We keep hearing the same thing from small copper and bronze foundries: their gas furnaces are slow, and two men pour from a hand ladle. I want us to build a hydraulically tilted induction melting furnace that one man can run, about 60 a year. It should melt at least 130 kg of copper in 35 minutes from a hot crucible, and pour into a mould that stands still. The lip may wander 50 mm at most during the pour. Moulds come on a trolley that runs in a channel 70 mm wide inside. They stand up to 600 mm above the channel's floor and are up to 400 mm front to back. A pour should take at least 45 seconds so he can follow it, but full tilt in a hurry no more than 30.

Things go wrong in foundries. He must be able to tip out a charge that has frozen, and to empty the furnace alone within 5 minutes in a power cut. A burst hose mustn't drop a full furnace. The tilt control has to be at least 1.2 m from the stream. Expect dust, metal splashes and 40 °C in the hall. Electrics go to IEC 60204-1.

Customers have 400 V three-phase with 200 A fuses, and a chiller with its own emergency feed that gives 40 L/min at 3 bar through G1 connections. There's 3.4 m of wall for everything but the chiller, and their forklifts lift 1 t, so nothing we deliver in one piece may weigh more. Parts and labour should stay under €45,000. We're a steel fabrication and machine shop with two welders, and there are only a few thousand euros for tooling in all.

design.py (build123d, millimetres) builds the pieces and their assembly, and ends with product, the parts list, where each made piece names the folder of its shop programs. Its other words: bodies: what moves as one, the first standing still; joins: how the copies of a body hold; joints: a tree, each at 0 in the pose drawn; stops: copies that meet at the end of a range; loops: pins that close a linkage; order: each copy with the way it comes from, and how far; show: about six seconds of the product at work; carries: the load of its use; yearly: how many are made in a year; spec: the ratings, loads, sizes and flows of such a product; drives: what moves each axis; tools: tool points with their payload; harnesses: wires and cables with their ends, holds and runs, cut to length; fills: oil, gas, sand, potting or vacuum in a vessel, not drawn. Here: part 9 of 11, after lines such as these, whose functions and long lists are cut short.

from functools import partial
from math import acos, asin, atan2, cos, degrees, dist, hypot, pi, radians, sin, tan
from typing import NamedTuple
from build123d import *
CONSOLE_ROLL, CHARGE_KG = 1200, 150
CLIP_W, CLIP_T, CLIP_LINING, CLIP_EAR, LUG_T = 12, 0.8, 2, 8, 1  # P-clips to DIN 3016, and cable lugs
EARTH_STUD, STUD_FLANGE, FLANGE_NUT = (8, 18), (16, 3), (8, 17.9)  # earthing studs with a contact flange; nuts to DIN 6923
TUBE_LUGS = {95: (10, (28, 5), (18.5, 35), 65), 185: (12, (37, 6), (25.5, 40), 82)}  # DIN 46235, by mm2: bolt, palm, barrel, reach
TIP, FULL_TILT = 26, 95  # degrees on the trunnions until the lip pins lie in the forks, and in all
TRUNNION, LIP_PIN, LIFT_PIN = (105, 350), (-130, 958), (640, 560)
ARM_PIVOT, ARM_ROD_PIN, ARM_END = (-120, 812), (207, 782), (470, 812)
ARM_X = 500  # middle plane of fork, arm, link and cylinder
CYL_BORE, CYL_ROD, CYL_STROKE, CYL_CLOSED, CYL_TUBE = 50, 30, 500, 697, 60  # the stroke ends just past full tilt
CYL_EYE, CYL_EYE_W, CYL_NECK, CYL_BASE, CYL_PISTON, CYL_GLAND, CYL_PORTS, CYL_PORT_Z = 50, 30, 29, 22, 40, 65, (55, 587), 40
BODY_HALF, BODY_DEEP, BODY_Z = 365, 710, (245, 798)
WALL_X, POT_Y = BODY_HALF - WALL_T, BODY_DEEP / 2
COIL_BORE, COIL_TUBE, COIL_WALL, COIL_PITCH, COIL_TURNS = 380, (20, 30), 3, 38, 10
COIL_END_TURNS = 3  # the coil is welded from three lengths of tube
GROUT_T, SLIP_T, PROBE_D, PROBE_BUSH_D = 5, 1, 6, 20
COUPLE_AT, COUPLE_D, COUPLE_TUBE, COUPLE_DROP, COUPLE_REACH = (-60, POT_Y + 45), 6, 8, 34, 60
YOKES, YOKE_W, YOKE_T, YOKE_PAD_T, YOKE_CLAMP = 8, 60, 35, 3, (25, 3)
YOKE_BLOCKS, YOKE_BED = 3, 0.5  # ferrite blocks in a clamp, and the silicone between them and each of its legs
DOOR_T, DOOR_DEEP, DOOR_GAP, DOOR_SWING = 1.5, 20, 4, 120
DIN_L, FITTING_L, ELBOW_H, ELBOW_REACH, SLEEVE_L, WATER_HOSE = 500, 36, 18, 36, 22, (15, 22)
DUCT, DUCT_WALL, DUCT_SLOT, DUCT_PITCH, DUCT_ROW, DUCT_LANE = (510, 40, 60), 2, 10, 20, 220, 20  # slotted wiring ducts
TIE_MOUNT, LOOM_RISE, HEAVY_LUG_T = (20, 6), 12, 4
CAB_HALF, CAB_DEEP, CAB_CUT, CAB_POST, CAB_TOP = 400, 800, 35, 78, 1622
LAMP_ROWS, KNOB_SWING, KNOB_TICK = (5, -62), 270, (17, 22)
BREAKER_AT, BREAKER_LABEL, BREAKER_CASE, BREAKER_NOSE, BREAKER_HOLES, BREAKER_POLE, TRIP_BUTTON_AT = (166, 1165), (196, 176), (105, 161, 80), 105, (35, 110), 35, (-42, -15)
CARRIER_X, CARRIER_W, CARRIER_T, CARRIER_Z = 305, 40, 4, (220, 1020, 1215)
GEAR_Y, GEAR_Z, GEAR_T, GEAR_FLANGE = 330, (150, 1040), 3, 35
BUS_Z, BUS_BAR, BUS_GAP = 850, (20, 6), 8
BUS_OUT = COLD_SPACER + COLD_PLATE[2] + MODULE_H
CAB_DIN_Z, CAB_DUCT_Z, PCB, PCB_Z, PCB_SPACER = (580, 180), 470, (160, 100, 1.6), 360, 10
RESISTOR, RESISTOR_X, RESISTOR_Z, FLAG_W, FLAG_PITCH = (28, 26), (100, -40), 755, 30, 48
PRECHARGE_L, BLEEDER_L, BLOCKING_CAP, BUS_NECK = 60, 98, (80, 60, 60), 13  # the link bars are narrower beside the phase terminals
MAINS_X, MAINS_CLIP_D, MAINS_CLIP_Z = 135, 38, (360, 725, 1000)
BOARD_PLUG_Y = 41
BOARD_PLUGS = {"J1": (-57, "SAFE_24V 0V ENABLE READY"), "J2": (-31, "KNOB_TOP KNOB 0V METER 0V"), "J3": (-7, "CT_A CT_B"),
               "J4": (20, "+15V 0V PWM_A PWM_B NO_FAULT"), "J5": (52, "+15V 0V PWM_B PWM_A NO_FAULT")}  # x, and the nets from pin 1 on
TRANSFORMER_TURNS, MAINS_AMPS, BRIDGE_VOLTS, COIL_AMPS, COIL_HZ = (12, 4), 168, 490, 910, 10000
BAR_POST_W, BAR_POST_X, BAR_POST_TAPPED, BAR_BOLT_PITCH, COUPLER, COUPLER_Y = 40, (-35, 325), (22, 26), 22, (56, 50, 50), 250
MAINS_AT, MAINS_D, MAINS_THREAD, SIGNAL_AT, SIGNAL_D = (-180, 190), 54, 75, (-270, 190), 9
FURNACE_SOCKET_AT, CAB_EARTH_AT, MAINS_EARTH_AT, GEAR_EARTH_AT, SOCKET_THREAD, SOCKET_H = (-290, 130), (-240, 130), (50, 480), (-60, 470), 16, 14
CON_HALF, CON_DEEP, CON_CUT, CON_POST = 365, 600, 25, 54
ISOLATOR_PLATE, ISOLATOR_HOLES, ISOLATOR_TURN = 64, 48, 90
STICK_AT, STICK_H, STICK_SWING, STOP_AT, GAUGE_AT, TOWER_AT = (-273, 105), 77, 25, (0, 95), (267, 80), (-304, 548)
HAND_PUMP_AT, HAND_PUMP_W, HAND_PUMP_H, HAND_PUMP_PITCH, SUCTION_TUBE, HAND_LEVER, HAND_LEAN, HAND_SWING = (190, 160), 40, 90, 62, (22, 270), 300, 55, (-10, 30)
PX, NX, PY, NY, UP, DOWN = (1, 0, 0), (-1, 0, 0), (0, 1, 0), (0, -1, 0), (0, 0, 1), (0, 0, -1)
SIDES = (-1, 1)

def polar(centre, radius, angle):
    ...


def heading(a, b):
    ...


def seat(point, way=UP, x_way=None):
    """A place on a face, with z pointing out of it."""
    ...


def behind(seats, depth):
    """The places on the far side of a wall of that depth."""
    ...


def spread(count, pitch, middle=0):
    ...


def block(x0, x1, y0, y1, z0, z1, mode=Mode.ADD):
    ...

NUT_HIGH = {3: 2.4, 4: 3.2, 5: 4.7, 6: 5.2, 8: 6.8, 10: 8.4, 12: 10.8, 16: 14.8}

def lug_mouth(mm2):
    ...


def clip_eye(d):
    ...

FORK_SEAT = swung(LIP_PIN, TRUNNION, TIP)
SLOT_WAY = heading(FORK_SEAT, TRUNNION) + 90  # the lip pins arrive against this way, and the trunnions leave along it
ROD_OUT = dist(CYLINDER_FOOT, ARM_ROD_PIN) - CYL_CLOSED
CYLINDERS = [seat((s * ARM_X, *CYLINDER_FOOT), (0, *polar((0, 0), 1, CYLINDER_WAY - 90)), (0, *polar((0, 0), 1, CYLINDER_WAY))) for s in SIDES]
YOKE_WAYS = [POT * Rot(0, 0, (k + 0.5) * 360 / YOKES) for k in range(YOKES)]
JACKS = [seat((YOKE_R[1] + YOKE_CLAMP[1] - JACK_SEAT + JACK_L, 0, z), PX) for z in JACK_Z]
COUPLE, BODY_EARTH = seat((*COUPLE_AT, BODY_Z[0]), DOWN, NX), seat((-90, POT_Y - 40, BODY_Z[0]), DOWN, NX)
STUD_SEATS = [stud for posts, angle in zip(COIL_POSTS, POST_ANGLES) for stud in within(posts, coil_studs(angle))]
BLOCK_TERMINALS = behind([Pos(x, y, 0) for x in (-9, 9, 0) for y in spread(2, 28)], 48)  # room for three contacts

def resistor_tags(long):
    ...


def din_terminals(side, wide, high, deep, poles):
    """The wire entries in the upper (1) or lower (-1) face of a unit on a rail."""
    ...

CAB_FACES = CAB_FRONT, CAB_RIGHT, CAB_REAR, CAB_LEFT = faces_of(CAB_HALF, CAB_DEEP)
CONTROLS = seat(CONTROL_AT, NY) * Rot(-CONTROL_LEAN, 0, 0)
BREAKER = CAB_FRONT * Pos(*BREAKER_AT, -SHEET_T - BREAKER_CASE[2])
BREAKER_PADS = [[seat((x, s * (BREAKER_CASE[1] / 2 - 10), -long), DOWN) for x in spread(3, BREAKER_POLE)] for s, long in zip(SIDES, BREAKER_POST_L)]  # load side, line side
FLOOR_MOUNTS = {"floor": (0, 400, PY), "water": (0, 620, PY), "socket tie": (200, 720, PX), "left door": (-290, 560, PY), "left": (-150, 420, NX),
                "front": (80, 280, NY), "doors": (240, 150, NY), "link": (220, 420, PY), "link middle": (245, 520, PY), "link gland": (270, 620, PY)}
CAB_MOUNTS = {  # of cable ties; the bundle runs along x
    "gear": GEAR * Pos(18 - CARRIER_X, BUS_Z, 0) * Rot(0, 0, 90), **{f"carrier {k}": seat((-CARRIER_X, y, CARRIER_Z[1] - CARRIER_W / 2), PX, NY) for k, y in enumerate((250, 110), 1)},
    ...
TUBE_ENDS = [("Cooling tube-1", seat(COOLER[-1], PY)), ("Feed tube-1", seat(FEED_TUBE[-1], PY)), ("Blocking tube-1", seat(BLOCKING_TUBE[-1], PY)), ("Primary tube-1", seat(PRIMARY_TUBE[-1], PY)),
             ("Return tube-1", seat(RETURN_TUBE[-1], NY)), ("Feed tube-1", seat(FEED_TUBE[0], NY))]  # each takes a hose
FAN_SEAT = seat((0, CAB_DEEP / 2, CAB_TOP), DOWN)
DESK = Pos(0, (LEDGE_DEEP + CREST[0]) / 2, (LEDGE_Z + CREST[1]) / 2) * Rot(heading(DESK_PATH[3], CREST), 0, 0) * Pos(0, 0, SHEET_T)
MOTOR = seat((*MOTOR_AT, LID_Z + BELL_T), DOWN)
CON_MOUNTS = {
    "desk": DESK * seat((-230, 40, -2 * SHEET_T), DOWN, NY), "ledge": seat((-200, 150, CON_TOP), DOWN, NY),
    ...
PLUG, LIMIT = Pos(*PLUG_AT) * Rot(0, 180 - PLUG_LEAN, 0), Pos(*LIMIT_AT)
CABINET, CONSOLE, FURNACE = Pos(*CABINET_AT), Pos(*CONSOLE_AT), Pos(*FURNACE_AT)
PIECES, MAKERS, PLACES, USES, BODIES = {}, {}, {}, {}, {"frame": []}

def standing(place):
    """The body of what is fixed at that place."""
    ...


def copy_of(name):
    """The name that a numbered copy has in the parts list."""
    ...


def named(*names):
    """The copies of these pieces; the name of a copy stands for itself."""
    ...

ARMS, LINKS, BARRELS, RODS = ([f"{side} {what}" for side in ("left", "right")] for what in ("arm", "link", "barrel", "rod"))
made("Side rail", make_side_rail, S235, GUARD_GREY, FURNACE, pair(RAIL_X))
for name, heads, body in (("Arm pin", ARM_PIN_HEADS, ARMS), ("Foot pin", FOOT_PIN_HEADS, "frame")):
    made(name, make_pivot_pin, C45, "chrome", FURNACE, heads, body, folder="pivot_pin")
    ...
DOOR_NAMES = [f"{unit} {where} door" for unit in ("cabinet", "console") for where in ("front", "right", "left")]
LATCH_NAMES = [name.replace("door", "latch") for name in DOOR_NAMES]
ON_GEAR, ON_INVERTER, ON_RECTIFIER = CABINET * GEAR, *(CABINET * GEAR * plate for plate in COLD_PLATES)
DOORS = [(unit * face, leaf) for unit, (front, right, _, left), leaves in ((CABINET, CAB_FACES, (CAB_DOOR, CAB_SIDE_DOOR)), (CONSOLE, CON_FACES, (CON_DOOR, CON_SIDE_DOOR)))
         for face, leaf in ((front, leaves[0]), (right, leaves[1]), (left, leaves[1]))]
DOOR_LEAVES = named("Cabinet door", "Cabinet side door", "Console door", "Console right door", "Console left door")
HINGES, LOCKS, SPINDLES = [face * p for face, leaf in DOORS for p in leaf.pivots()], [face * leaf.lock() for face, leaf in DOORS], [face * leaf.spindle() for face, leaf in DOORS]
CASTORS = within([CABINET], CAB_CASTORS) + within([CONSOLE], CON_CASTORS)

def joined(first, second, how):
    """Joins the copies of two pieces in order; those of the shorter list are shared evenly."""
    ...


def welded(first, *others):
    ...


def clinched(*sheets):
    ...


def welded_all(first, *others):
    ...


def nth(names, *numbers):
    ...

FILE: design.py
def place_of(copy):
    name, _, number = copy_of(copy).rpartition("-")
    return PLACES[name][int(number) - 1]


def spot(place, x=0, y=0, z=0):
    return [round(v, 3) for v in (place * Pos(x, y, z)).position]


def way_of(place, way=UP):
    return [round(v, 6) for v in (place * Pos(*way)).position - place.position]


def put(names, way=UP, travel=100):
    """One step for each copy of these pieces or groups."""
    return [{"put": [c], "from": list(way), "travel": travel} for c in named(*names.split(", "))]


def fit(names, travel=60, way=UP):
    """Copies go in along their own axis; those that come the same way share a step."""
    steps = []
    for name in names.split(", "):
        ways = {}
        for copy in named(name):
            ways.setdefault(tuple(way_of(place_of(copy), way)), []).append(copy)
        steps += [{"put": group, "from": list(w), "travel": travel} for w, group in ways.items()]
    return steps


def fit_units(names, travel=100, way=UP):
    """The parts of each bought unit go in together, along the unit's own axis."""
    return [{"put": list(unit), "from": way_of(place_of(unit[0]), way), "travel": travel} for unit in zip(*map(named, names.split(", ")))]


def fit_earths(name, *numbers):
    """Each stud is welded on, and takes its nut."""
    return [step for k in numbers or (1,) for step in fit(nth(f"{name} stud, {name} nut", k), 25)]


def from_sides(names, travel=60, outside=1):
    """The first half of the copies comes from the left, the other half from the right."""
    return [step for name in names.split(", ") for k, copy in enumerate(named(name)) for step in put(copy, (outside * SIDES[2 * k // len(named(name))], 0, 0), travel)]


def lead(names, *path):
    """Copies that come in by several straight moves, given from their place outward."""
    return [{"put": [c], "path": [list(move) for move in path]} for c in named(*names.split(", "))]


def dodge(names, travel, middle, aside=60):
    """Screws with little room above their heads: along the axis, and before that from the side, away from the nearest of these places."""
    steps = []
    for copy in named(*names.split(", ")):
        place = place_of(copy)
        away = min((place.position - p.position for p in middle), key=lambda v: v.length)
        steps += lead(copy, way_of(place, (0, 0, travel)), (*polar((0, 0), aside, heading((0, 0), tuple(away))), 0))
    return steps


def group(name, steps, way=UP, travel=100, path=None):
    """Built aside, then put in as one."""
    return [{"group": name, "steps": [{"put": steps[0]["put"]}, *steps[1:]]}, *(lead("@" + name, *path) if path else put("@" + name, way, travel))]


def hinge(name, on, moves, at, axis=PX, **more):
    return {"name": name, "type": "hinge", "on": on, "moves": moves, "at": at, "axis": list(axis), **more}


def slide(name, on, moves, at, axis, **more):
    return {"name": name, "type": "slide", "on": on, "moves": moves, "at": at, "axis": list(axis), **more}


# ---------------------------------------------------------------- stand: MAG fillet welds, painted after welding
STAND_JOINS = [
    *welded_all("Cross member", "Side rail", "Inner rail", "Sole plate"), *welded("Side rail", "Rail cap", "Base brace", "Sole plate", "Track weld nut"),
    *welded("Base brace", "Cross member-1"), *welded("Inner rail", "Sole plate"),
    *welded("Sole plate", "Upright front", "Upright back", "Upright outer plate", "Upright inner plate", "Cylinder lug", "Guard tab"),
    *welded("Upright outer plate", "Upright front", "Upright back", "Upright head", "Guard spacer"),
    *welded("Upright inner plate", "Upright front", "Upright back", "Upright head", "Saddle", "Tie bar"),
    *welded("Rest leg", "Rest beam", named("Sole plate") * 2), *welded("Rest beam", "Rest beam cap"), *welded("Buffer strip", "Rest beam-2"),
    *welded("Guard plate", "Guard top rim", "Guard front rim"),
    *welded("Arm bridge", named("Arm cheek")[::2], named("Arm cheek")[1::2]),
    *joined("Fork bush", "Fork", "press"), *joined("Link bush", "Lift link", "press"), *welded("Stand earth stud", "Sole plate-1"),
    *joined("Fork plate dowel", "Upright head", "press"), *joined(["Arm pin keeper", "Foot pin keeper"], ["Arm pin", "Foot pin"], "press"),
    *joined("Rod pipe", "Pipe coupling", "crimp"), *joined("Hose ferrule", "Rod pipe", "crimp")]


def side(names, k):
    """The copies of these pieces on the left (0) or right (1) side."""
    return ", ".join(c for n in names.split(", ") for j, c in enumerate(named(n)) if 2 * j // len(named(n)) == k)


def fit_pins(name):
    """Each pin gets its keeper and its nipple on the bench."""
    benched = [group(f"{name.lower()} {k}", [*put(pin), *fit(f"{name} keeper-{k}", way=DOWN), *fit(f"{name} nipple-{k}")], way_of(place_of(pin)), 58) for k, pin in enumerate(named(name), 1)]
    return [*sum(benched, []), *fit(f"{name} cap, {name} screw", 25)]


STAND_ORDER = [
    *put("Cross member-1, Side rail, Inner rail, Cross member-2, Base brace"), *fit("Rail cap"), *put("Sole plate, Track weld nut, Cylinder lug, Guard tab"),
    *put("Upright outer plate, Upright head, Upright inner plate"), *put("Upright front", NY), *put("Upright back", PY), *put("Tie bar", NY),
    *from_sides("Saddle", outside=-1), *fit("Guard spacer"), *put("Rest leg, Rest beam"), *put("Rest beam cap, Buffer strip, Valve pedestal"),
    *fit_earths("Stand earth"), *fit("Buffer, Fork plate dowel"), *put("Track nut, Mould track"), *fit("Track bolt"),
    *[step for k in (0, 1) for step in group(f"fork {k + 1}", [*put(side("Fork plate, Fork", k)), *fit(side("Fork bush, Fork screw", k))])],
    *fit("Fork plate screw")]
TILT_ORDER = [
    *fit_units("Cylinder barrel, Cylinder rod", 100, PX), *fit_pins("Foot pin"), *fit("Cylinder elbow, Pipe coupling, Rod pipe, Hose ferrule", 30),
    *[step for k in (0, 1) for step in group(f"link {k + 1}", [*put(side("Lift link", k)), *fit(side("Link bush", k))], (SIDES[k], 0, 0), 60)],
    *fit("Lift pin cap, Lift pin screw", 25),
    *[step for k in (0, 1) for step in group(f"arm {k + 1}", put(f"Arm cheek-{2 * k + 1}, {side('Arm bridge', k)}, Arm cheek-{2 * k + 2}", PX), (0, 0.5, 0.866), 140)],
    *put("Rod eye washer", (0, -0.94, -0.342), 100), *fit_pins("Arm pin"),
    *[step for k in (0, 1) for step in group(f"guard {k + 1}", put(side("Guard plate, Guard top rim, Guard front rim", k), (-SIDES[k], 0, 0)),
                                             path=[(15 * SIDES[k], 0, 0), (0, 0, 60), (100 * SIDES[k], 0, 0)])],
    *fit("Guard screw")]


# ---------------------------------------------------------------- furnace body
def fit_yoke(k):
    """Pad, blocks and clamp are glued up on the bench, and lowered between coil and stay."""
    blocks = nth("Yoke", *range(k * YOKE_BLOCKS + 1, (k + 1) * YOKE_BLOCKS + 1))
    return group(f"yoke {k + 1}", put(f"Yoke pad-{k + 1}, {blocks}, Yoke clamp-{k + 1}", way_of(YOKE_WAYS[k], PX)), travel=600)


def fit_jack(k):
    """A jack screw with its lock nut comes in by the open front or rear."""
    way = YOKE_WAYS[k // len(JACKS)]
    x, y, _ = way_of(way, PX)
    inward = [(0, 65 * SIDES[y > 0], 0), (-60 * SIDES[x > 0], 0, 0)] if abs(x) > abs(y) else []
    return group(f"jack {k + 1}", [*put(f"Yoke jack screw-{k + 1}"), *fit(f"Yoke lock nut-{k + 1}", way=DOWN)], path=[way_of(way, (53, 0, 0)), (0, 0, -60), *inward, (0, 250 * SIDES[y > 0], 0)])


def coil_length_at(z):
    return "Induction coil-1" if abs(z) < COIL_PITCH * (COIL_TURNS / 2 - COIL_END_TURNS) else named("Coil end turns")[z > 0]


COIL_TAILS = ["Lower coil tail", "Upper coil tail"]
BODY_JOINS = [
    *welded("Side wall", "Body floor", "Lift pad", "Deck ledge", "Wall rib", [f"Corner post-{k}" for k in (2, 3, 1, 4)]),
    *welded("Body floor", "Skid", "Floor rib", "Wall rib", "Body sill", "Yoke stay", "Body earth stud-1"),
    *welded("Skid", "Cable bracket", "Body earth stud-2"), *joined("Lead gate-1", "Lead cover", "glue"), *welded("Spout bracket", "Spout weld nut"), *welded("Tail hood", "Hood end", "Slotted hood end"),
    *joined("Yoke", "Yoke clamp", "glue"), *joined("Yoke pad", "Yoke", "glue"),  # the ferrite is bedded in silicone
    *welded("Induction coil", "Coil end turns"), *joined("Coil end turns", "Coil end cap", "solder"), *joined("Coil end turns", COIL_TAILS, "solder"), *joined("Coil union", COIL_TAILS, "solder"),
    *joined("Coil stud", [coil_length_at(stud.position.Z) for stud in STUD_SEATS], "solder"),
    *joined("Floor shield", "Body floor", "glue"), *joined("Floor board", ["Floor shield", "Hearth"], "glue"), *joined("Hearth", ["Coil grout", "Backup lining"], "glue"),
    *joined("Coil grout", ["Slip layer", "Top cap"], "glue"), *joined("Top collar", named("Yoke")[YOKE_BLOCKS - 1::YOKE_BLOCKS], "glue"), *joined("Top cap", ["Cap felt", "Top collar"], "glue"),
    *joined("Spout joint", ["Crucible", "Spout"], "glue"),
    *joined(["Lip cap screw", "Trunnion cap screw", "Lift pin screw"], ["Lip pin", "Trunnion", "Lift pin"], "glue")]
COIL_ORDER = [
    *put("Induction coil"), *fit("Coil end turns", way=DOWN), *fit("Coil end cap", 10, NY), *put("Lower coil tail, Upper coil tail", PY), *fit("Coil union"),
    *fit("Coil stud", way=DOWN), *fit("Rear coil post, Front coil post", way=PX), *fit("Coil nut")]
BODY_ORDER = [
    *put("Body floor, Yoke stay"), *from_sides("Side wall"), *put("Skid, Floor rib, Cable bracket", DOWN), *put("Corner post, Wall rib, Body sill, Deck ledge"), *fit("Lift pad"), *fit_earths("Body earth", 1, 2),
    *put("Left pivot cheek", NX), *put("Right pivot cheek", PX),
    *fit("Cheek screw, Cheek bolt, Lip pin, Lip pin screw, Lip roller, Lip cap, Lip cap screw, Trunnion, Lift pin, Flange screw, Trunnion roller, Trunnion cap, Trunnion cap screw"),
    *fit("Lip pin nipple, Trunnion nipple, Lift pin nipple"), *put("Floor shield, Floor board, Hearth, Leak probe", travel=600),
    *fit("Probe bush, Probe nut, Probe toothed washer, Probe lock nut, Thermocouple, Floor clip, Floor clip screw", 160),
    *group("coil", COIL_ORDER, travel=600),
    *[step for k in range(YOKES) for step in fit_yoke(k)],
    *put("Top collar", travel=600), *group("deck", [*put("Deck, Spout deck"), *put("Deck tie", DOWN), *fit("Deck tie screw")]), *put("Left splash guard, Right splash guard", travel=250), *fit("Deck bolt"),
    *[step for k in range(len(JACKS) * YOKES) for step in fit_jack(k)],  # only now that the deck holds the stays
    {"put": named("Coil grout"), "in_place": "poured"}, *put("Slip layer, Crucible", travel=600),
    {"put": named("Backup lining"), "in_place": "poured"},
    *lead("Lead clamp-1", (0, -22, 0), (-150, 0, 0)), *put("Front panel", NY), *from_sides("Rear panel", 400), *fit("Panel screw", 25),
    *put("Cap felt, Top cap, Mouth ring half, Spout plate, Spout bracket", travel=250), *fit("Mouth ring screw, Spout plate screw, Spout bracket bolt, Spout deck bolt, Spout weld nut"),
    *put("Spout", travel=250), *fit("Spout lock nut, Spout clamp screw"), {"put": named("Spout joint"), "in_place": "poured"},
    *put("Lead board", travel=250), *fit("Lead board screw", 40), *put("Lead clamp-2", PY), *fit("Furnace lead end"),  # while a second spanner can still hold each union
    *group("lead cover", put("Lead cover, Lead gate-1", NY), PY), *fit("Lead clamp screw", 110), *fit("Lead clamp nut", 20),
    *lead("Lead gate-2", (0, -40, 0), (-100, 0, 0)), *fit("Lead gate screw", 20),
    *group("hood", [*put("Tail hood, Hood end, Slotted hood end", NY), *fit("Hood earth bolt, Hood earth nut-1, Hood earth nut-2", 25)], PY), *fit("Hood screw")]


# ---------------------------------------------------------------- enclosures: stitch welded, dressed and powder coated
def between_posts(posts, *faces):
    """Welds the rails of the front, right, rear and left face to the posts at their ends."""
    return [[rail, posts[k - end], "weld"] for k, rails in enumerate(faces) for rail in named(*rails.split(", ")) for end in (0, 1)]


def fit_buttons(number, *names):
    return [step for name in names for step in (*fit_units(nth(f"{name} bezel, {name}", number)), *fit(nth(name + " block", number), 200, DOWN))]


def fit_castors(unit, k):
    return [*fit(side("Castor pad", k), way=DOWN), *fit_units(f"{unit} castor fork, {unit} castor wheel", way=DOWN), *dodge(side("Castor screw", k), 10.3, CASTORS, 15)]


def mounts(*names):
    """The tie mounts at these places."""
    return ", ".join(named("Cabinet tie mount", "Console tie mount")[[*CAB_MOUNTS, *CON_MOUNTS].index(name)] for name in names)


def past_gear_plate(copy, *path):
    """The way of a small piece behind the front door, carried on beside the gear plate and out of the cabinet's back."""
    x, y, z = sum(map(Vector, path), place_of(copy).position)
    return lead(copy, *path, (0, 0, 450 - z), (CARRIER_X + 20 - x, 0, 0), (0, 600 - y, 0), (-100, 0, 0), (0, CAB_HALF, 0))


def hinge_ways(k):
    """For the lower and the upper hinge of a door: its number, and the moves along its axis, off the post and into the enclosure."""
    face, leaf = DOORS[k]
    return [(2 * k + j, (0, 0, -s * ((leaf.high - leaf.low) / 2 - 125)), way_of(face, (40 * leaf.hand, 0, 0)), way_of(face, (100 * leaf.hand, 0, -130))) for j, s in enumerate(SIDES, 1)]


def weld_hinge_nuts(*numbers):
    return [step for k in numbers for pin, way, aside, inward in hinge_ways(k) for step in lead(f"Hinge nut-{pin}", aside, inward, way)]


def hang_doors(*numbers, bring=lead):
    """Each door gets its latch on the bench; its pins are then screwed in from inside."""
    steps = []
    for k in numbers:
        (face, leaf), n = DOORS[k], k + 1
        steps += [
            *fit(nth("Door bumper", n)), *put(nth("Hinge washer", n), way_of(face)),
            *group(DOOR_NAMES[k], [*put(DOOR_LEAVES[k]), *fit_units(nth("Latch housing, Latch handle", n)), *fit(nth("Latch clip", n), way=DOWN), *fit_earths("Door bond", n)], way_of(face)),
            *bring(nth("Latch cam", n), way_of(face, (0, 0, -10)), way_of(face, (-100 * leaf.hand, 0, -130))),
            *[step for pin, way, aside, inward in hinge_ways(k) for step in bring(f"Hinge pin-{pin}", way, aside, inward)]]
    return steps


# ---------------------------------------------------------------- power cabinet
CABINET_UNITS = "PLC, Safety relay, Leak monitor, Temperature limiter, Cabinet supply, Firing module, Precharge contactor, Control breaker, Cabinet earth terminals"
INSTRUMENTS = ["Touch panel", "Ammeter", "Temperature controller"]
CABINET_JOINS = [
    *welded("Cabinet floor", "Cabinet post", "Cabinet sill", "Gland plate", "Mains earth nut", named("Gear earth stud")[:2], named("Castor pad")[:4]), *welded("Gear plate", "Gear earth stud-3"), *welded("Gland plate", "Cabinet earth stud"),
    *welded("Hose rail", ["Carrier-2", "Carrier-5"]), *joined("Hose grommet", "Gear plate", "snap"), *joined("Terminal shield", "Output cover", "glue"), *welded("Output earth stud", ["Carrier-6", "Output panel"]),
    *clinched("Cabinet floor", "Control recess", "Output panel", "Output cover", "Gear plate"), *joined("Roof nut", ["Fascia", "Cabinet top rail"], "press"),
    *between_posts(named("Cabinet post"), "Cabinet sill-1, Fascia", "Cabinet sill-2, Cabinet middle rail-1, Cabinet top rail-1, " + side("Carrier", 1),
                   "Gland plate, Cabinet top rail-2", "Cabinet sill-3, Cabinet middle rail-2, Cabinet top rail-3, " + side("Carrier", 0)),
    *welded("Cabinet tab", [f"Cabinet post-{k}" for k in (1, 1, 2, 2, 2, 2, 2, 3, 3, 3, 3, 3, 4, 4)]), *welded("Fascia", "Control recess", "Recess cheek", "Breaker stud"),
    *joined(["Touch screen", "Ammeter window", "Temperature window"], INSTRUMENTS, "glue"),
    *joined(["Touch panel clip", "Ammeter clip", "Temperature clip"], INSTRUMENTS, "press"), *joined("Control overlay", "Control plate", "glue"), *joined("Breaker overlay", "Fascia", "glue"),
    *joined(CABINET_UNITS.split(", "), "Cabinet DIN rail-1", "clamp"), *joined("Cabinet terminals", "Cabinet DIN rail-2", "clamp"),  # by their own sprung feet
    *joined("Winding former", ["Core half-1", "Core half-2", "Primary winding"], "glue"), *joined("Winding barrier", ["Core half-1", "Core half-2", "Secondary winding"], "glue"),
    *joined(["Core half-1", "Core half-2"], ["Core half-4", "Core half-3"], "glue"),
    *welded("Interlock tab", ["Cabinet post-1", "Cabinet post-1", "Cabinet post-3"]), *joined("Gate driver", "IGBT module", "solder"),
    *joined("Cabinet tie mount", ["Gear plate", *["Carrier-2"] * 2, "Gear plate", "Carrier-5", *["Fascia"] * 2, "Cabinet roof", *["Control plate"] * 3, "Water header-2", *["Cabinet floor"] * len(FLOOR_MOUNTS)], "glue"),
    *joined("Secondary winding", ["Return bar", "Capacitor bar", "Return tube", "Cooling tube"], "solder"), *joined("Primary winding", ["Blocking tube", "Primary tube"], "solder"),
    *joined("Cooling tube", "Capacitor bar", "solder"), *[j for name in ("Return", "Feed", "Blocking", "Primary") for j in joined(name + " tube", name + " bar", "solder")],
    *joined("Tube sleeve", [tube for tube, _ in TUBE_ENDS], "crimp")]
GEAR_ORDER = [
    *fit("Gear plate, Gear plate nut, Hose grommet, Cold plate spacer, Inverter cold plate, Rectifier cold plate, Cold plate screw, Cold plate plug, Cold plate elbow, IGBT module, Rectifier module, Module screw"),
    *fit("Link capacitor, Link capacitor nut"), *put("Minus link bar, Plus link bar", NY), *fit("Snubber, Link bar screw, Rectifier terminal screw, Gate driver"),
    *group("flags", [*put("Flag support, Flag nut, Bridge flag", NY), *fit("Flag ear screw, Flag support screw, " + nth("Bridge lug, Flag bolt", 1, 2))], NY),  # the large bolts are tight before the flags meet the modules
    *fit("Bridge terminal screw"), *fit_earths("Gear earth", 3),
    *fit("Precharge resistor, Bleeder resistor, Resistor screw, Board spacer, Control board, Board screw, Mains clip, Mains clip screw"),
    *fit("Cabinet DIN rail, Cabinet DIN screw"), *put(CABINET_UNITS + ", " + nth("Cabinet terminals", 3, 1, 2), PX, DIN_L), *fit("Cabinet duct, Cabinet riser duct, Cabinet duct screw, " + mounts("gear", "feed"), 80)]
# Each winding is brazed to its bars and tubes, and tested at 9 bar, before any laminate, capacitor or core comes near it.
PRIMARY_ORDER = [
    *put("Primary winding, Blocking tube, Primary tube"), *put("Blocking bar, Primary bar", DOWN), *put("Winding former", DOWN, 250), *put(nth("Bar post", 5, 6), DOWN, 100), *fit("Primary post bolt", 28),
    *fit("Blocking capacitor, " + nth("Bridge lug, Flag bolt", 3, 4)), *fit("Primary nut", 15)]
SECONDARY_ORDER = [*put("Secondary winding"), *put("Return bar, Capacitor bar", PX), *put("Cooling tube", PY), *put("Return tube"), *put("Winding barrier", DOWN, 200)]
SHELF_ORDER = [
    *put("Shelf, Core half-1, Core half-2"), *fit("Current transformer, Current transformer screw"), *group("secondary", SECONDARY_ORDER, travel=250), *group("primary", PRIMARY_ORDER, travel=300),
    *put("Core half-3, Core half-4, Core clamp", travel=250), *fit("Core tie", 300), *fit("Core tie nut"),
    *put("Tank capacitor"), *group("feed bar", put("Feed bar, Feed tube", NY, 150)),
    *fit(nth("Tank capacitor screw", 1, 3, 5, 7), 25), *lead(nth("Tank capacitor screw", 2, 4, 6, 8), (0, -30, 0), (40, 0, 0), (0, 0, 250)),
    *lead("Bar post-1", (0, 25, 0), (0, 0, 300)), *put(nth("Bar post", 2, 3, 4), travel=250), *fit(nth("Bar post bolt", 1, 2), 200), *fit(nth("Bar post bolt", 3, 4, 5), 28),
    *fit("Bar post screw"), *fit("Tube sleeve", 25), *fit("Leak coupler, Leak coupler screw")]
CONTROLS_ORDER = [
    *fit("Control plate, Control overlay"), *fit_units("Touch panel, Touch screen"), *fit_units("Ammeter, Ammeter window"), *fit_units("Temperature controller, Temperature window"),
    *fit("Touch panel clip, Ammeter clip, Temperature clip, Potentiometer", 100, DOWN), *fit("Potentiometer nut, Power knob"),
    *fit_buttons(1, "Start button", "Stop button", "Hold button", "Emergency stop"), *fit(mounts("knob", "buttons", "stop"), 120)]
CABINET_ORDER = [
    *put("Cabinet floor"), *fit("Cabinet floor nut"), *fit_earths("Gear earth", 1, 2), *fit_earths("Floor bond", 1, 2, 3), *put("Cabinet post"),
    *fit("Cabinet sill, Gland plate, Cabinet middle rail, Mains earth nut"), *fit_earths("Cabinet earth"), *fit("Interlock tab", way=DOWN),
    *[step for k in (1, 2, 3) for step in group(f"top rail {k}", fit(f"Cabinet top rail-{k}, Roof nut-{k + 1}", 20), way_of(CAB_FACES[k]), 60)],
    *group("fascia", [*fit("Fascia, Roof nut-1"), *group("recess", fit("Control recess, Control recess nut"), PY), *put("Recess cheek, Breaker stud", PY)], NY, 150),
    *fit("Cabinet tab"), *from_sides("Carrier", 45, -1), *fit_earths("Output earth"), *put("Hose rail"), *fit_castors("Cabinet", 0),
    *weld_hinge_nuts(0, 1, 2), *fit("Door switch", 35, DOWN), *fit("Door switch nut"), *hang_doors(1, 2),
    *lead(mounts("carrier 1", "carrier 2"), (100, 0, -100), (0, CAB_DEEP, 0)), *lead(mounts("feed carrier"), (-100, 0, -100), (0, CAB_DEEP, 0)),
    *fit(mounts("fascia", "trip"), CAB_DEEP), *lead(mounts(*FLOOR_MOUNTS), (0, 0, CAB_TOP)),
    *fit("Header spacer"), *lead("Water header", (0, -30, 0), (0, 0, 300)), *fit("Header screw, Header plug, Water flow switch, Header hose tail, Coil hose tail, Water pressure switch, " + mounts("header")),
    *fit("Cooler hose clip, Cooler hose clip screw, Coil hose clip, Coil hose clip screw"),
    *fit("Mains gland, Mains gland nut, Signal gland, Signal gland nut, Furnace socket, Furnace socket nut, Mains earth lug, Mains earth toothed washer, Mains earth bolt"),
    *group("breaker", [*put("Breaker plate"), *fit_units("Breaker, Breaker toggle"), *fit("Breaker screw")], PY), *fit("Breaker plate screw, Breaker overlay"),
    *group("gear plate", GEAR_ORDER, path=[(0, 0, 50), (0, 15, 0), (0, 0, CAB_TOP)]),
    *[step for shim in named("Gear plate shim") for x, _, z in [place_of(shim).position] for step in lead(shim, (0, 40, 0), (-25 * SIDES[x > 0], 0, 0), (0, 0, 750 - z), (0, 500, 0))], *fit("Gear plate screw"),
    *[step for nut in named("Gear carrier nut") for x, _, z in [place_of(nut).position] for s in [SIDES[x > 0]]
      for step in lead(nut, (20 * s, 0, 0), (0, 0, -45), (0, 90, 0), (-65 * s, 0, 0), (0, 0, 750 - z), (0, 500, 0))],
    *group("shelf", SHELF_ORDER, path=[(0, 0, 15), (CAB_DEEP, 0, 0)]),
    *[step for k, copy in enumerate(named("Shelf screw")) for step in lead(copy, (0, 0, 45), (150 * SIDES[k % 2], 0, 0))],
    *[step for k, nut in enumerate(named("Shelf nut")) for step in lead(nut, (0, 0, -60), (-100 * SIDES[k % 2], 0, 0), (0, CAB_DEEP, 0))],
    *lead(nth("Tail gland", 1, 2), (0, 0, -80), (100, 0, 0), (0, CAB_DEEP, 0)),
    *group("output panel", [*fit("Output panel, Output panel nut"), *fit_earths("Output earth", 2)], PX),
    *fit("Output board, Output board screw", 100), *put("Output terminal", PX), *fit("Output terminal screw, Lead nipple, Terminal elbow", 28),
    *group("controls", CONTROLS_ORDER, way_of(CONTROLS), 200), *fit("Control plate screw"),
    *lead("Breaker terminal screw", (0, 13, 0), (0, 0, 40), (0, CAB_DEEP, 0)),
    *group("roof", [*put("Cabinet roof"), *fit_units("Fan frame, Fan rotor"), *fit("Fan screw, " + mounts("roof"))]), *fit("Cap spacer, Cabinet cap, Cap screw"),
    *lead("Breaker shroud", (0, 0, 55), (0, 20, 0), (0, 0, 15), (0, CAB_DEEP, 0)),
    *fit("Cabinet duct lid, Cabinet riser duct lid, Cover pillar, Touch cover, Touch cover screw", CAB_HALF), *hang_doors(0, bring=past_gear_plate),
    *fit("Cabinet side panel, Cabinet back, Cabinet panel screw")]
OUTPUT_ORDER = [  # on site: the leads are screwed on, and the box closes over them
    *fit("Cabinet lead end", 28), *fit("Output box, Output box screw", 120),
    *group("output cover", [*fit("Output cover, Output cover nut"), *fit("Terminal shield", way=DOWN)], PX, 120), *fit("Output cover screw")]


# ---------------------------------------------------------------- hydraulic console
CONSOLE_UNITS = "Console terminals, Console supply, Pump contactor, Motor breaker, Console earth terminals"
UNDER_DESK = [(0, -70, 0), (0, 0, -330), (0, 300, 0)]
BESIDE_POSTS = [[(0, -70, 0), (-30 * s, 0, 0), (0, 0, -310), (0, 300, 0)] for s in SIDES]
CONSOLE_POSTS = ["Console front post-1", *named("Console rear post"), "Console front post-2"]
CONSOLE_JOINS = [
    *welded("Console floor", CONSOLE_POSTS, "Console sill", "Console side sill", named("Castor pad")[4:]),
    *between_posts(CONSOLE_POSTS, "Console sill-1, Console head rail-1", "Console side sill-1, Console side rail-1", "Console sill-2, Console head rail-2, Starter plate", "Console side sill-2, Console side rail-2"),
    *joined("Hose clamp nut", "Console sill-2", "press"), *welded("Console sill-2", "Link clip nut"), *welded("Console earth stud", ["Starter plate", "Desk plate", "Desk top"]), *clinched("Desk top"),
    *welded("Console tab", "Console rear post"), *welded("Desk top", CONSOLE_POSTS, "Console head rail-1", "Console side rail", "Desk cheek", "Gauge socket"),
    *welded("Cord hook", "Console right door"), *welded("Tank wrap", "Tank end", "Tank foot", "Tank rim", "Drain boss"), *welded("Tank end", "Tank rim", "Tank baffle"),
    *joined("Desk overlay", "Desk plate", "glue"), *joined("Oil gauge dial", ["Oil gauge", "Oil gauge pointer"], "glue"), *joined(CONSOLE_UNITS.split(", "), "Console DIN rail", "clamp"),
    *joined("Console tie mount", ["Desk top"] * 2 + ["Starter plate"] * 3 + ["Console right door"] * 2, "glue"), *joined("Switch tie", ["Cord hook", "Limit switch"], "tie")]
DOOR_JOINS = [
    *welded("Floor bond stud", ["Cabinet floor", "Console floor"]), *welded("Door bond stud", DOOR_LEAVES),
    *welded("Hinge nut", ["Cabinet sill-1", "Fascia-1", "Cabinet sill-2", "Cabinet middle rail-1", "Cabinet sill-3", "Cabinet middle rail-2",
                          "Console sill-1", "Console head rail-1", "Console side sill-1", "Console side rail-1", "Console side sill-2", "Console side rail-2"]),
    *joined("Door bumper", [posts[k] for posts in (named("Cabinet post"), CONSOLE_POSTS) for k in (0, 0, 2)], "glue")]
POWER_PACK_ORDER = [  # screws that pass into the tank are set with thread sealant, and the units on its lid are bedded in flange sealant
    *put("Tank wrap, Tank end, Tank baffle, Tank rim"), *put("Tank foot", DOWN), *fit("Drain boss, Drain plug, Level glass, Level glass nut"), *put("Tank gasket"),
    *group("tank lid", [
        *put("Tank lid, Bell housing"), *fit_units("Gear pump, Pump shaft", way=DOWN), *fit("Pump screw, Suction elbow, Strainer, Pump check valve, Pump coupling", 120),
        *fit_units("Pump motor, Motor shaft", way=DOWN), *dodge("Motor bolt", 38, [CONSOLE * MOTOR], 40), *fit("Motor gland"),
        *group("manifold", fit("Manifold, Manifold nipple, Manifold elbow, Gauge line nipple-1")), *fit("Manifold screw, Relief valve, Throttle valve, Tilt valve, Valve screw", 140),
        *fit_units("Hand pump, Hand pump lever", 300), *fit("Hand pump screw, " + nth("Gauge line nipple", 3, 4), 25),
        *fit("Return filter", 160), *fit("Filter screw, Filter nipple, Breather", 35)], travel=300),
    *fit("Lid screw, Lifting eye", 25)]
DESK_ORDER = [*fit("Desk plate"), *fit_earths("Console earth", 2), *fit("Desk overlay"), *fit_units("Isolator plate, Isolator knob"), *fit("Isolator body", way=DOWN), *fit("Isolator screw"), *fit_buttons(2, "Start button", "Stop button")]
CONSOLE_ORDER = [
    *put("Console floor"), *fit_earths("Floor bond", 4, 5, 6), *put("Console front post, Console rear post"),
    *fit("Console sill, Console side sill, Console head rail, Console side rail, Console tab, Starter plate"),
    *lead("Hose clamp nut, Link clip nut", (0, 0, -3), (0, -40, 0), (0, 0, 100)), *fit_earths("Console earth", 1),
    *group("desk", [*fit("Desk top, Desk top nut"), *put("Desk cheek, Gauge socket", DOWN), *fit_earths("Console earth", 3)]), *weld_hinge_nuts(3, 4, 5),
    *fit_castors("Console", 1), *hang_doors(3, 4, 5),
    *fit("Cord hook, Cord gland, Cord gland nut, Limit gland, Limit gland nut, " + mounts("desk"), 120), *lead(mounts("ledge"), (0, 0, -300), (0, CON_DEEP, 0)),
    *lead(mounts("cord", "limit"), (-150, 0, 0), (0, CON_DEEP, 0)), *lead(mounts("valves", "hinge", "riser"), *BESIDE_POSTS[1]),
    *fit_buttons(1, "Joystick"), *fit_buttons(2, "Emergency stop"), *fit_units("Oil gauge, Oil gauge dial, Oil gauge pointer"), *fit("Gauge line nipple-2", 200),
    *fit_units("Tower base, Tower lamps, Tower cap"), *fit("Tower screw"),
    *lead("Console duct", *UNDER_DESK), *[step for k, way in enumerate(BESIDE_POSTS) for step in lead(f"Console riser duct-{k + 1}, " + nth("Console duct screw", k + 1, k + 3, 2 * k + 5, 2 * k + 6), *way)],
    *group("starter", [*put("Console DIN rail"), *put(CONSOLE_UNITS, PX, DIN_L)], path=UNDER_DESK), *lead("Console DIN screw", *UNDER_DESK),
    *group("desk plate", DESK_ORDER, way_of(DESK)), *fit("Desk plate screw"), *group("power pack", POWER_PACK_ORDER, path=[(0, 0, 25), (0, CON_DEEP, 0)]),
    *[step for k, s in enumerate(SIDES) for step in lead(side("Tank bolt", k), (0, 0, 450), (50 * s, 0, 0))], *fit("Tank nut, Link clip, Link clip screw, Console hose clamp, Console hose clamp screw", 40),
    *fit_units("Plug nut, Plug"), *fit_units("Limit switch, Limit switch head, Limit switch lever"), {"put": named("Switch tie"), "in_place": "tied"},
    *lead("Motor box lid", (0, -20, 0), (0, 0, 200), (0, 290, 0), (0, 0, -200), (0, 300, 0)), *lead("Console duct lid-1", (0, -70, 0), (0, 0, -110), (0, 300, 0)), *lead("Console duct lid-2", *UNDER_DESK),
    *[step for k, way in enumerate(BESIDE_POSTS, 1) for step in lead(f"Console riser duct lid-{k}", *way)], *fit("Console back, Console panel screw")]


# ---------------------------------------------------------------- the furnace as a whole
FURNACE_ORDER = [
    *STAND_ORDER, *group("body", BODY_ORDER, (0, *polar((0, 0), 1, SLOT_WAY)), 900), *TILT_ORDER,
    *group("holding valve", fit("Holding valve, Holding valve nipple")), *fit("Holding valve screw, Valve cover spacer, Valve cover, Valve cover screw", 100),
    *fit("Stand hose clamp, Stand hose clamp screw, Stand clip, Stand clip screw", 40)]


# ---------------------------------------------------------------- joints
# The cylinders swing two arms, whose links lift the body's rear. The body first tips on its trunnions until the lip pins lie in the forks,
# then turns about the lip pins, so that the spout stays where it is while it pours. The rated charge starts to run at 28 degrees, when the lip pins are home.
TILT_JOINTS = [
    hinge("pour", "frame", "rollers", spot(FURNACE, 0, *FORK_SEAT), range=[0, FULL_TILT - TIP], after={"pour": 0, "tip": TIP}),  # the trunnions stay in their saddles while the body tips
    hinge("tip", "rollers", "body", spot(FURNACE, 0, *TRUNNION), range=[0, TIP], after={"pour": 0}),
    *[joint for k, s in enumerate(SIDES) for joint in (
        hinge(ARMS[k], "frame", ARMS[k], spot(FURNACE, s * ARM_X, *ARM_PIVOT)),
        hinge(LINKS[k], ARMS[k], LINKS[k], spot(FURNACE, s * ARM_X, *ARM_END)),
        hinge(BARRELS[k], "frame", BARRELS[k], spot(FURNACE * CYLINDERS[k])),
        slide(RODS[k], BARRELS[k], RODS[k], spot(FURNACE * CYLINDERS[k], CYL_PORTS[1]), way_of(CYLINDERS[k], PX), range=[-ROD_OUT, CYL_STROKE - ROD_OUT]))]]
TILT_LOOPS = [loop for k, s in enumerate(SIDES) for loop in (
    {"between": [LINKS[k], "body"], "at": spot(FURNACE, s * ARM_X, *LIFT_PIN), "axis": PX},
    {"between": [RODS[k], ARMS[k]], "at": spot(FURNACE, s * ARM_X, *ARM_ROD_PIN), "axis": PX})]


def control(kind, body, low, high, axis=DOWN, z=0, **more):
    """The joint of a bought unit's moving part, on the unit's own axes."""
    place = place_of(BODIES[body][0])
    return kind(body, standing(place), body, spot(place, z=z), way_of(place, axis), range=[low, high], **more)


# The console stands on castors and is rolled out of the row, to keep the operator from the melt and to open the doors that face its neighbours.
ROLLED_OUT = [{"console": CONSOLE_ROLL} if k in (1, 4, 5) else {} for k in range(len(DOORS))]
DOOR_JOINTS = [
    slide("console", "frame", "console", spot(CONSOLE, 0, CON_DEEP / 2), NY, range=[0, CONSOLE_ROLL], loose=True),
    *[joint for k, (face, leaf) in enumerate(DOORS) for joint in (
        hinge(DOOR_NAMES[k], standing(face), DOOR_NAMES[k], spot(HINGES[2 * k]), (0, 0, -leaf.hand), range=[0, DOOR_SWING], after={**ROLLED_OUT[k], LATCH_NAMES[k]: 90}),
        hinge(LATCH_NAMES[k], DOOR_NAMES[k], LATCH_NAMES[k], spot(SPINDLES[k]), way_of(face, (0, 0, -leaf.hand)), range=[0, 90], holds_by=[f"Latch handle-{k + 1}", f"Latch housing-{k + 1}"]))]]
CONTROL_JOINTS = [
    *[control(slide, body, 0, 4) for body in ("heat on", "heat off", "hold temperature", "cabinet stop", "pump on", "pump off", "console stop")],
    control(hinge, "breaker", 0, 36, PX, BREAKER_CASE[2] - 8, holds_by=named("Breaker toggle", "Breaker")),
    control(hinge, "power knob", *spread(2, KNOB_SWING), holds_by=named("Power knob", "Potentiometer")),
    control(hinge, "isolator", 0, ISOLATOR_TURN, holds_by=named("Isolator knob", "Isolator plate")),
    control(hinge, "joystick", -STICK_SWING, STICK_SWING, PX, 8, holds_by="hand"),  # its own spring centres it, as the buttons' springs return them
    control(hinge, "hand pump", *HAND_SWING, PY, holds_by=named("Hand pump lever", "Hand pump")),  # by the friction of its seals
    hinge("plug", DOOR_NAMES[4], "plug", spot(CONSOLE * PLUG), way_of(PLUG), slack=True),  # it dangles on its cord, every way
    hinge("pump", "console", "pump", spot(CONSOLE * MOTOR), DOWN), hinge("fan", "frame", "fan", spot(CABINET * FAN_SEAT, z=15), UP)]


# ================================================================ harnesses
def lug_on(stud, d, height, out):
    """A ring terminal on a stud; out is the way its wire leaves."""
    return {"on": copy_of(stud), "by": f"ring M{d}", "at": spot(place_of(stud), z=height), "out": list(out), "row": way_of(place_of(stud))}


def earth_lug(stud, out):
    return lug_on(stud, EARTH_STUD[0], STUD_FLANGE[1], out)


def held_by(clip, d):
    eye = place_of(clip) * clip_eye(d)
    return {"by": copy_of(clip), "at": spot(eye), "along": way_of(eye)}


def led(unit, *points):
    return [spot(unit, *p) for p in points]


COUPLE_NETS, COUPLE_COLOURS = "TC+ TC- LIMIT+ LIMIT-", ("orange", "white")

# Leak probe, thermocouple and the shell's earth share a heat sleeve, whose loop lies on the floor behind the stand and lifts with the body
FURNACE_HARNESS = {
    "name": "Furnace",
    "ends": {"probe": {**lug_on("Probe nut-1", PROBE_D, NUT_HIGH[PROBE_D], NX), "on": "Leak probe-1"},
             "couple": {"on": "Thermocouple-1", "by": "lead", "at": spot(FURNACE * COUPLE, COUPLE_REACH, 0, COUPLE_DROP), "out": NX},
             "shell": earth_lug("Body earth stud-1", NX), "stand": earth_lug("Stand earth stud-1", PY), "cabinet": earth_lug("Cabinet earth stud-1", DOWN),
             "plug": {"on": "Furnace socket-1", "by": "M12 5", "at": spot(place_of("Furnace socket-1"), z=SOCKET_H), "out": PY, "row": PX}},
    "holds": {**{f"floor {k}": held_by(clip, 12) for k, clip in enumerate(named("Floor clip"), 1)}, "base": held_by("Stand clip-1", 12),
              "sensors": {"at": spot(FURNACE, -195, POT_Y, BODY_Z[0] - 8), "along": NX}, "bond": {"at": spot(FURNACE, -700, 1080, 10), "along": NX},
              "rear": {"at": spot(CABINET, 300, 1010, 12), "along": NY}},
    "runs": [["probe", 185, "sensors"], ["couple", 100, "sensors"], ["shell", 110, "sensors"], ["stand", 245, "bond"], ["rear", 270, "cabinet"], ["rear", 215, "plug"],
             {"via": ["sensors", 40, "floor 1", 144, "floor 2", 115, "floor 3", 115, "floor 4", 150, "floor 5",
                      2330, *led(FURNACE, (-50, 770, 200), (50, 930, 120), (170, 1170, 15), (230, 1450, 10), (60, 1630, 10), (-110, 1430, 10), (-110, 1130, 10), (-200, 1005, 25)), "base", 395,
                      "bond", 1100, *led(CABINET, (900, 1190, 10), (450, 1190, 10)), "rear"], "cover": "dark red sleeve"}],
    "wires": [["PE>LEAK", "probe.1", "plug.1", "0.75 mm2 silicone white"], ["PE", "probe.1", "shell.1", "4 mm2 silicone green-yellow"],
              ["PE", "shell.1", "cabinet.1", "16 mm2 flex green-yellow"], ["PE", "stand.1", "cabinet.1", "16 mm2 flex green-yellow"]],
    "cables": [{"kind": "4x0.25 screened silicone thermocouple cable", "d": 5.5, "from": "couple", "to": "plug",
                "cores": [[net, str(k), str(k + 1), COUPLE_COLOURS[net[-1] == "-"], 0.001] for k, net in enumerate(COUPLE_NETS.split(), 1)]}]}


UPPER, LOWER = 1, -1
CABINET_WIRED, CONSOLE_WIRED = "Cabinet cap-1", "Switch tie-1"  # the steps after which the two units are wired
PHASE_COLOURS = ("brown", "black", "grey", "green-yellow")
EARTH_WIRE, EARTH_STRAP = ("2.5 mm2 green-yellow", 0), ("6 mm2 flex green-yellow", 0)
NARROW_LUG = {"mm2": 95}  # narrow-palm tube lugs for switchgear, 95-6 and 95-8

class Loom:
    """Builds a harness. Each net is wired from pin to pin in the order of the ends; what follows a / tells separate chains of one net apart."""

    def __init__(self, name, after, wire, **special):
        """A wire is its size and colour, and its amps; nets with another one are named."""
        self.words = {"name": name, **({"after": after} if after else {}), "ends": {}, "holds": {}, "runs": [], "wires": [], "cables": []}
        self.wire, self.special, self.at, self.chains, self.cores = wire, {"PE": EARTH_WIRE, **special}, {}, {}, set()

    def end(self, name, words, place, nets):
        self.words["ends"][name], self.at[name] = words, place
        for pin, net in enumerate(nets.split(), 1):
            if net != "-":
                self.chains.setdefault(net, []).append((name, str(pin)))
        return name

    def terminals(self, name, copy, seats, nets, by="ferrule"):
        pins = {str(k): place_of(copy) * s for k, (s, net) in enumerate(zip(seats, nets.split()), 1) if net != "-"}
        middle = Location(Plane(sum((p.position for p in pins.values()), Vector()) / len(pins), z_dir=way_of(place_of(copy) * seats[0])))
        return self.end(name, {"on": copy_of(copy), "by": by, "at": spot(middle), "out": way_of(middle), "pins": {k: spot(p) for k, p in pins.items()}}, middle, nets)

    def row(self, copy, side, nets):
        seats = din_terminals(side, *MAKERS[copy_of(copy).rpartition("-")[0]].args)
        return self.terminals(f"{copy} {'upper' if side == UPPER else 'lower'}", copy, seats, nets)

    def rear(self, copy, depth, nets, by="ferrule", pitch=5):
        return self.terminals(copy, copy, behind([Pos(x, 0, 0) for x in spread(len(nets.split()), pitch)], depth), nets, by)

    def button(self, block, nets):
        return self.terminals(block, block, BLOCK_TERMINALS, nets)

    def plug(self, copy, mouth, by, nets):
        place = place_of(copy) * mouth
        return self.end(copy, {"on": copy_of(copy), "by": by, "at": spot(place), "out": way_of(place), "row": way_of(place, PX), "keyed": "label"}, place, nets)

    def board(self, ref, nets):
        return self.end(ref, {"board": "Control board-1", "ref": ref, "keyed": "coding pins"}, place_of("Control board-1") * Pos(BOARD_PLUGS[ref][0], BOARD_PLUG_Y, 20), nets)

    def ring(self, name, screw, d, under, out, net, **more):
        """A lug that lies so far under the head of a screw, or under a nut."""
        words = {**lug_on(screw, d, -under, out), **more}
        return self.end(name, words, seat(words["at"], out), net)

    def tube_lug(self, copy, bolt, mm2, net):
        """A heavy lug, which is a piece of its own, and is crimped on when the cable has been threaded."""
        place = place_of(copy) * lug_mouth(mm2)
        return self.end(copy, {"on": copy_of(bolt), "drawn": copy, "by": f"ring M{TUBE_LUGS[mm2][0]}", "at": spot(place), "out": way_of(place), "mm2": mm2, "fitted_in_place": True}, place, net)

    def stud(self, name, stud, out, net):
        words = earth_lug(stud, out)
        return self.end(name, words, seat(words["at"], out), net)

    def strip(self, name, body, point, along, nets):
        return self.end(name, {"by": "strip", "body": body, "at": point, "along": list(along)}, seat(point, along), nets)

    def hold(self, name, words):
        self.words["holds"][name], self.at[name] = words, Location(Plane(words["at"], z_dir=words["along"]))
        return name

    def fork(self, point, along):
        return self.hold(f"fork {len(self.words['holds']) + 1}", {"at": point, "along": list(along)})

    def gland(self, copy):
        return self.hold(copy, {"by": copy_of(copy), "at": spot(place_of(copy), z=10), "along": way_of(place_of(copy))})

    def tie(self, name, rise=LOOM_RISE):
        copy = mounts(name)
        return self.hold(name, {"tie": copy, "at": spot(place_of(copy), z=rise), "along": way_of(place_of(copy), PX)})

    def run(self, *stops, **more):
        """Dressed by hand along the points, which give its length."""
        self.words["runs"].append({"via": [v for stop in stops[:-1] for v in ([stop, 0] if isinstance(stop, str) else [stop])] + [stops[-1]], "dressed": True, **more})

    def hang(self, *stops):
        self.words["runs"].append(list(stops))

    def comb(self, duct, start, *drops):
        """From a fork in a riser along a duct; each drop is an end, or points and an end, and leaves by the nearest slot."""
        place = place_of(duct)
        done, rise, _ = (place.inverse() * self.at[start]).position
        trunk, onward = [start, spot(place, done, 0, DUCT_LANE)][:1 + (abs(rise) > 1)], 1 if done < 0 else -1
        for drop in drops:
            stops = [drop] if isinstance(drop, str) else list(drop)
            if len(stops) == 1 and abs(Vector(way_of(self.at[drop])).dot(Vector(way_of(place, PY)))) < 0.9:
                stops.insert(0, spot(self.at[drop], z=16))
            x, y, z = (place.inverse() * (Pos(*stops[0]) if stops[1:] else self.at[drop])).position
            slot, level = DUCT_PITCH * round(x / DUCT_PITCH), min(max(z, 19), 47)
            branch = slot - onward * DUCT[1]
            if drop != drops[-1] and onward * (branch - done) > 1:
                self.run(*trunk, fork := self.fork(spot(place, branch, 0, DUCT_LANE), way_of(place, PX)), **({"in": copy_of(duct)} if abs(done) < DUCT[0] / 2 else {}))
                trunk, done = [fork], branch
            elif trunk[1:]:
                self.run(start, fork := self.fork(trunk[1], UP))
                trunk = [fork]
            wall = [spot(place, slot, (DUCT[1] / 2 + 8) * (1 if y > 0 else -1), level)] * (abs(x - slot) > 0.5 or len(stops) > 1)
            self.run(*trunk, spot(place, slot, 0, level), *wall, *stops)

    def cable(self, kind, d, first, last, nets, colours, amps):
        pins = [dict(self.chains[net]) for net in nets.split()]
        self.cores |= {(net, frozenset((first, last))) for net in nets.split()}
        self.words["cables"].append({"kind": kind, "d": d, "from": first, "to": last,
                                     "cores": [[net.split("/")[0], pin[first], pin[last], colour, self.special.get(net.split("/")[0], (colour, amps))[1]]
                                               for net, pin, colour in zip(nets.split(), pins, colours)]})

    def done(self):
        for net, chain in self.chains.items():
            name = net.split("/")[0]
            self.words["wires"] += [[name, ".".join(a), ".".join(b), *self.special.get(name, self.wire)] for a, b in zip(chain, chain[1:]) if (net, frozenset((a[0], b[0]))) not in self.cores]
        return self.words


def junction(plate, ducts, side, row):
    """Where a riser duct meets a row, counted from below."""
    return spot(plate * ducts.rungs()[row], side * (DUCT[0] + DUCT[1]) / 2, 0, DUCT_LANE)


# ---------------------------------------------------------------- wiring of the power cabinet
def mains_harness():
    """The supply cable's jacket ends inside the gland; its cores climb the back of the gear plate and rise to the breaker's rear terminals."""
    nets = "L1 L2 L3 PE"
    h = Loom("Mains", CABINET_WIRED, None, **{net: (f"95 mm2 flex {colour}", MAINS_AMPS * (net != "PE")) for net, colour in zip(nets.split(), PHASE_COLOURS)})
    inlet = place_of("Mains gland-1")
    h.hang(h.end("supply", {"by": "open", "at": spot(inlet, z=130), "out": NY}, inlet, nets), 120, h.gland("Mains gland-1"), 250, h.strip("jacket", "frame", spot(inlet, z=-240), NY, nets))
    h.cable("4x95 rubber cable H07RN-F", MAINS_D, "supply", "jacket", nets, PHASE_COLOURS, MAINS_AMPS)
    h.run("jacket", earth := h.fork(spot(inlet, z=-270), NY), cover="sleeve")
    lug = h.tube_lug("Mains earth lug-1", "Mains earth bolt-1", 95, "PE")
    h.run(earth, *led(CABINET, (180, MAINS_EARTH_AT[1], 190), (180, *spot(h.at[lug])[1:])), lug)
    clips = [h.hold(clip, held_by(clip, MAINS_CLIP_D)) for clip in named("Mains clip")]
    rise = h.at[clips[0]].position.Y
    h.run(earth, *led(CABINET, (180, 470, 190), (MAINS_X, rise, 190)), *clips, *led(CABINET, (MAINS_X, rise, 1110)), split := h.fork(spot(CABINET, MAINS_X, 260, 1110), NY), cover="sleeve")
    for k, pad in enumerate(BREAKER_PADS[1], 1):
        x, y, _ = (BREAKER * pad).position
        h.run(split, spot(CABINET, x, y + 7, 1110), h.ring(f"pole {k}", f"Breaker terminal screw-{k + 3}", 8, HEAVY_LUG_T, DOWN, f"L{k}", **NARROW_LUG))
    return h.done()


def power_leads():
    """Single leads: breaker to rectifier, bridge to transformer, link bars to bleeder and link monitor, output to leak coupler.
    The thin ones have a glass sleeve over their insulation and run by themselves, clear of the ducts, so that they are short-circuit proof."""
    for k, colour in enumerate(PHASE_COLOURS[:3], 1):
        h = Loom(f"Phase {k}", CABINET_WIRED, (f"95 mm2 flex {colour}", MAINS_AMPS))
        ends = (h.ring("breaker", f"Breaker terminal screw-{k}", 8, HEAVY_LUG_T, DOWN, f"T{k}", **NARROW_LUG),
                h.ring("rectifier", f"Rectifier terminal screw-{k}", 6, HEAVY_LUG_T, UP, f"T{k}", **NARROW_LUG))
        h.run(ends[0], *(spot(Pos(0, -7 * s, 0) * h.at[end], z=65) for end, s in zip(ends, SIDES)), ends[1])
        yield h.done()
    for k in (1, 2):
        h = Loom(f"Bridge {k}", CABINET_WIRED, ("185 mm2 silicone litz orange", round(COIL_AMPS * TRANSFORMER_TURNS[1] / TRANSFORMER_TURNS[0])))
        (flag, bar), grip = (h.tube_lug(f"Bridge lug-{n}", f"Flag bolt-{n}", 185, f"BRIDGE{k}") for n in (k, k + 2)), h.gland(f"Tail gland-{k}")
        h.run(flag, spot(h.at[flag], z=48), spot(h.at[grip], z=68), grip, bar)
        yield h.done()
    for k, (s, net) in enumerate(zip(SIDES, ("DC+", "DC-"))):
        h = Loom(f"Bleeder {net}", CABINET_WIRED, ("2.5 mm2 600 V silicone black", 0.12))
        lug = h.ring("link", f"Link bar screw-{7 + k}", 6, LUG_T, (s, 0, 0), net)
        tag = h.terminals("resistor", "Bleeder resistor-1", resistor_tags(BLEEDER_L)[k:], net, "solder")
        x = RESISTOR_X[1] + s * (BLEEDER_L / 2 + 30)
        h.run(lug, spot(Pos(0, -3, 0) * h.at[lug], z=28), *led(ON_GEAR, (s * 45, BUS_Z + s * 10, BUS_OUT + 30), (x, RESISTOR_Z, BUS_OUT + 30), (x, RESISTOR_Z, 16)), tag, cover="sleeve")
        yield h.done()
    h = Loom("Link monitor", CABINET_WIRED, ("2.5 mm2 600 V silicone black", 0.01))
    lug, pin = h.ring("link", "Link bar screw-10", 6, LUG_T, UP, "DC-"), h.row("Firing module-1", UPPER, "- - - - - - - DC-")
    h.run(lug, spot(Pos(0, -3, 0) * h.at[lug], z=36), *led(ON_GEAR, (88, BUS_Z + 52, BUS_OUT + 45), (88, BUS_Z - 40, BUS_OUT + 45)), *over_duct(h.at[pin]), pin, cover="sleeve")
    yield h.done()
    h = Loom("Leak coupling", CABINET_WIRED, ("2.5 mm2 600 V silicone black", 0.05))
    lug, choke = h.ring("bar", "Bar post bolt-1", 8, LUG_T, DOWN, "COIL"), h.plug("Leak coupler-1", seat((0, COUPLER[1] / 2, COUPLER[2] / 2), PY), "lead", "COIL")
    h.run(lug, spot(h.at[choke], z=65), choke, cover="sleeve")
    yield h.done()


def over_duct(entry):
    """The points by which a wire passes in front of the top duct into a unit on the rail under it."""
    x, below = entry.position.X, CAB_DUCT_Z + DUCT_ROW - DUCT[1] / 2 - 10
    return led(ON_GEAR, (x, below + 60, DUCT[2] + 30), (x, below, DUCT[2] + 30), (x, below, GEAR_Y - entry.position.Y))
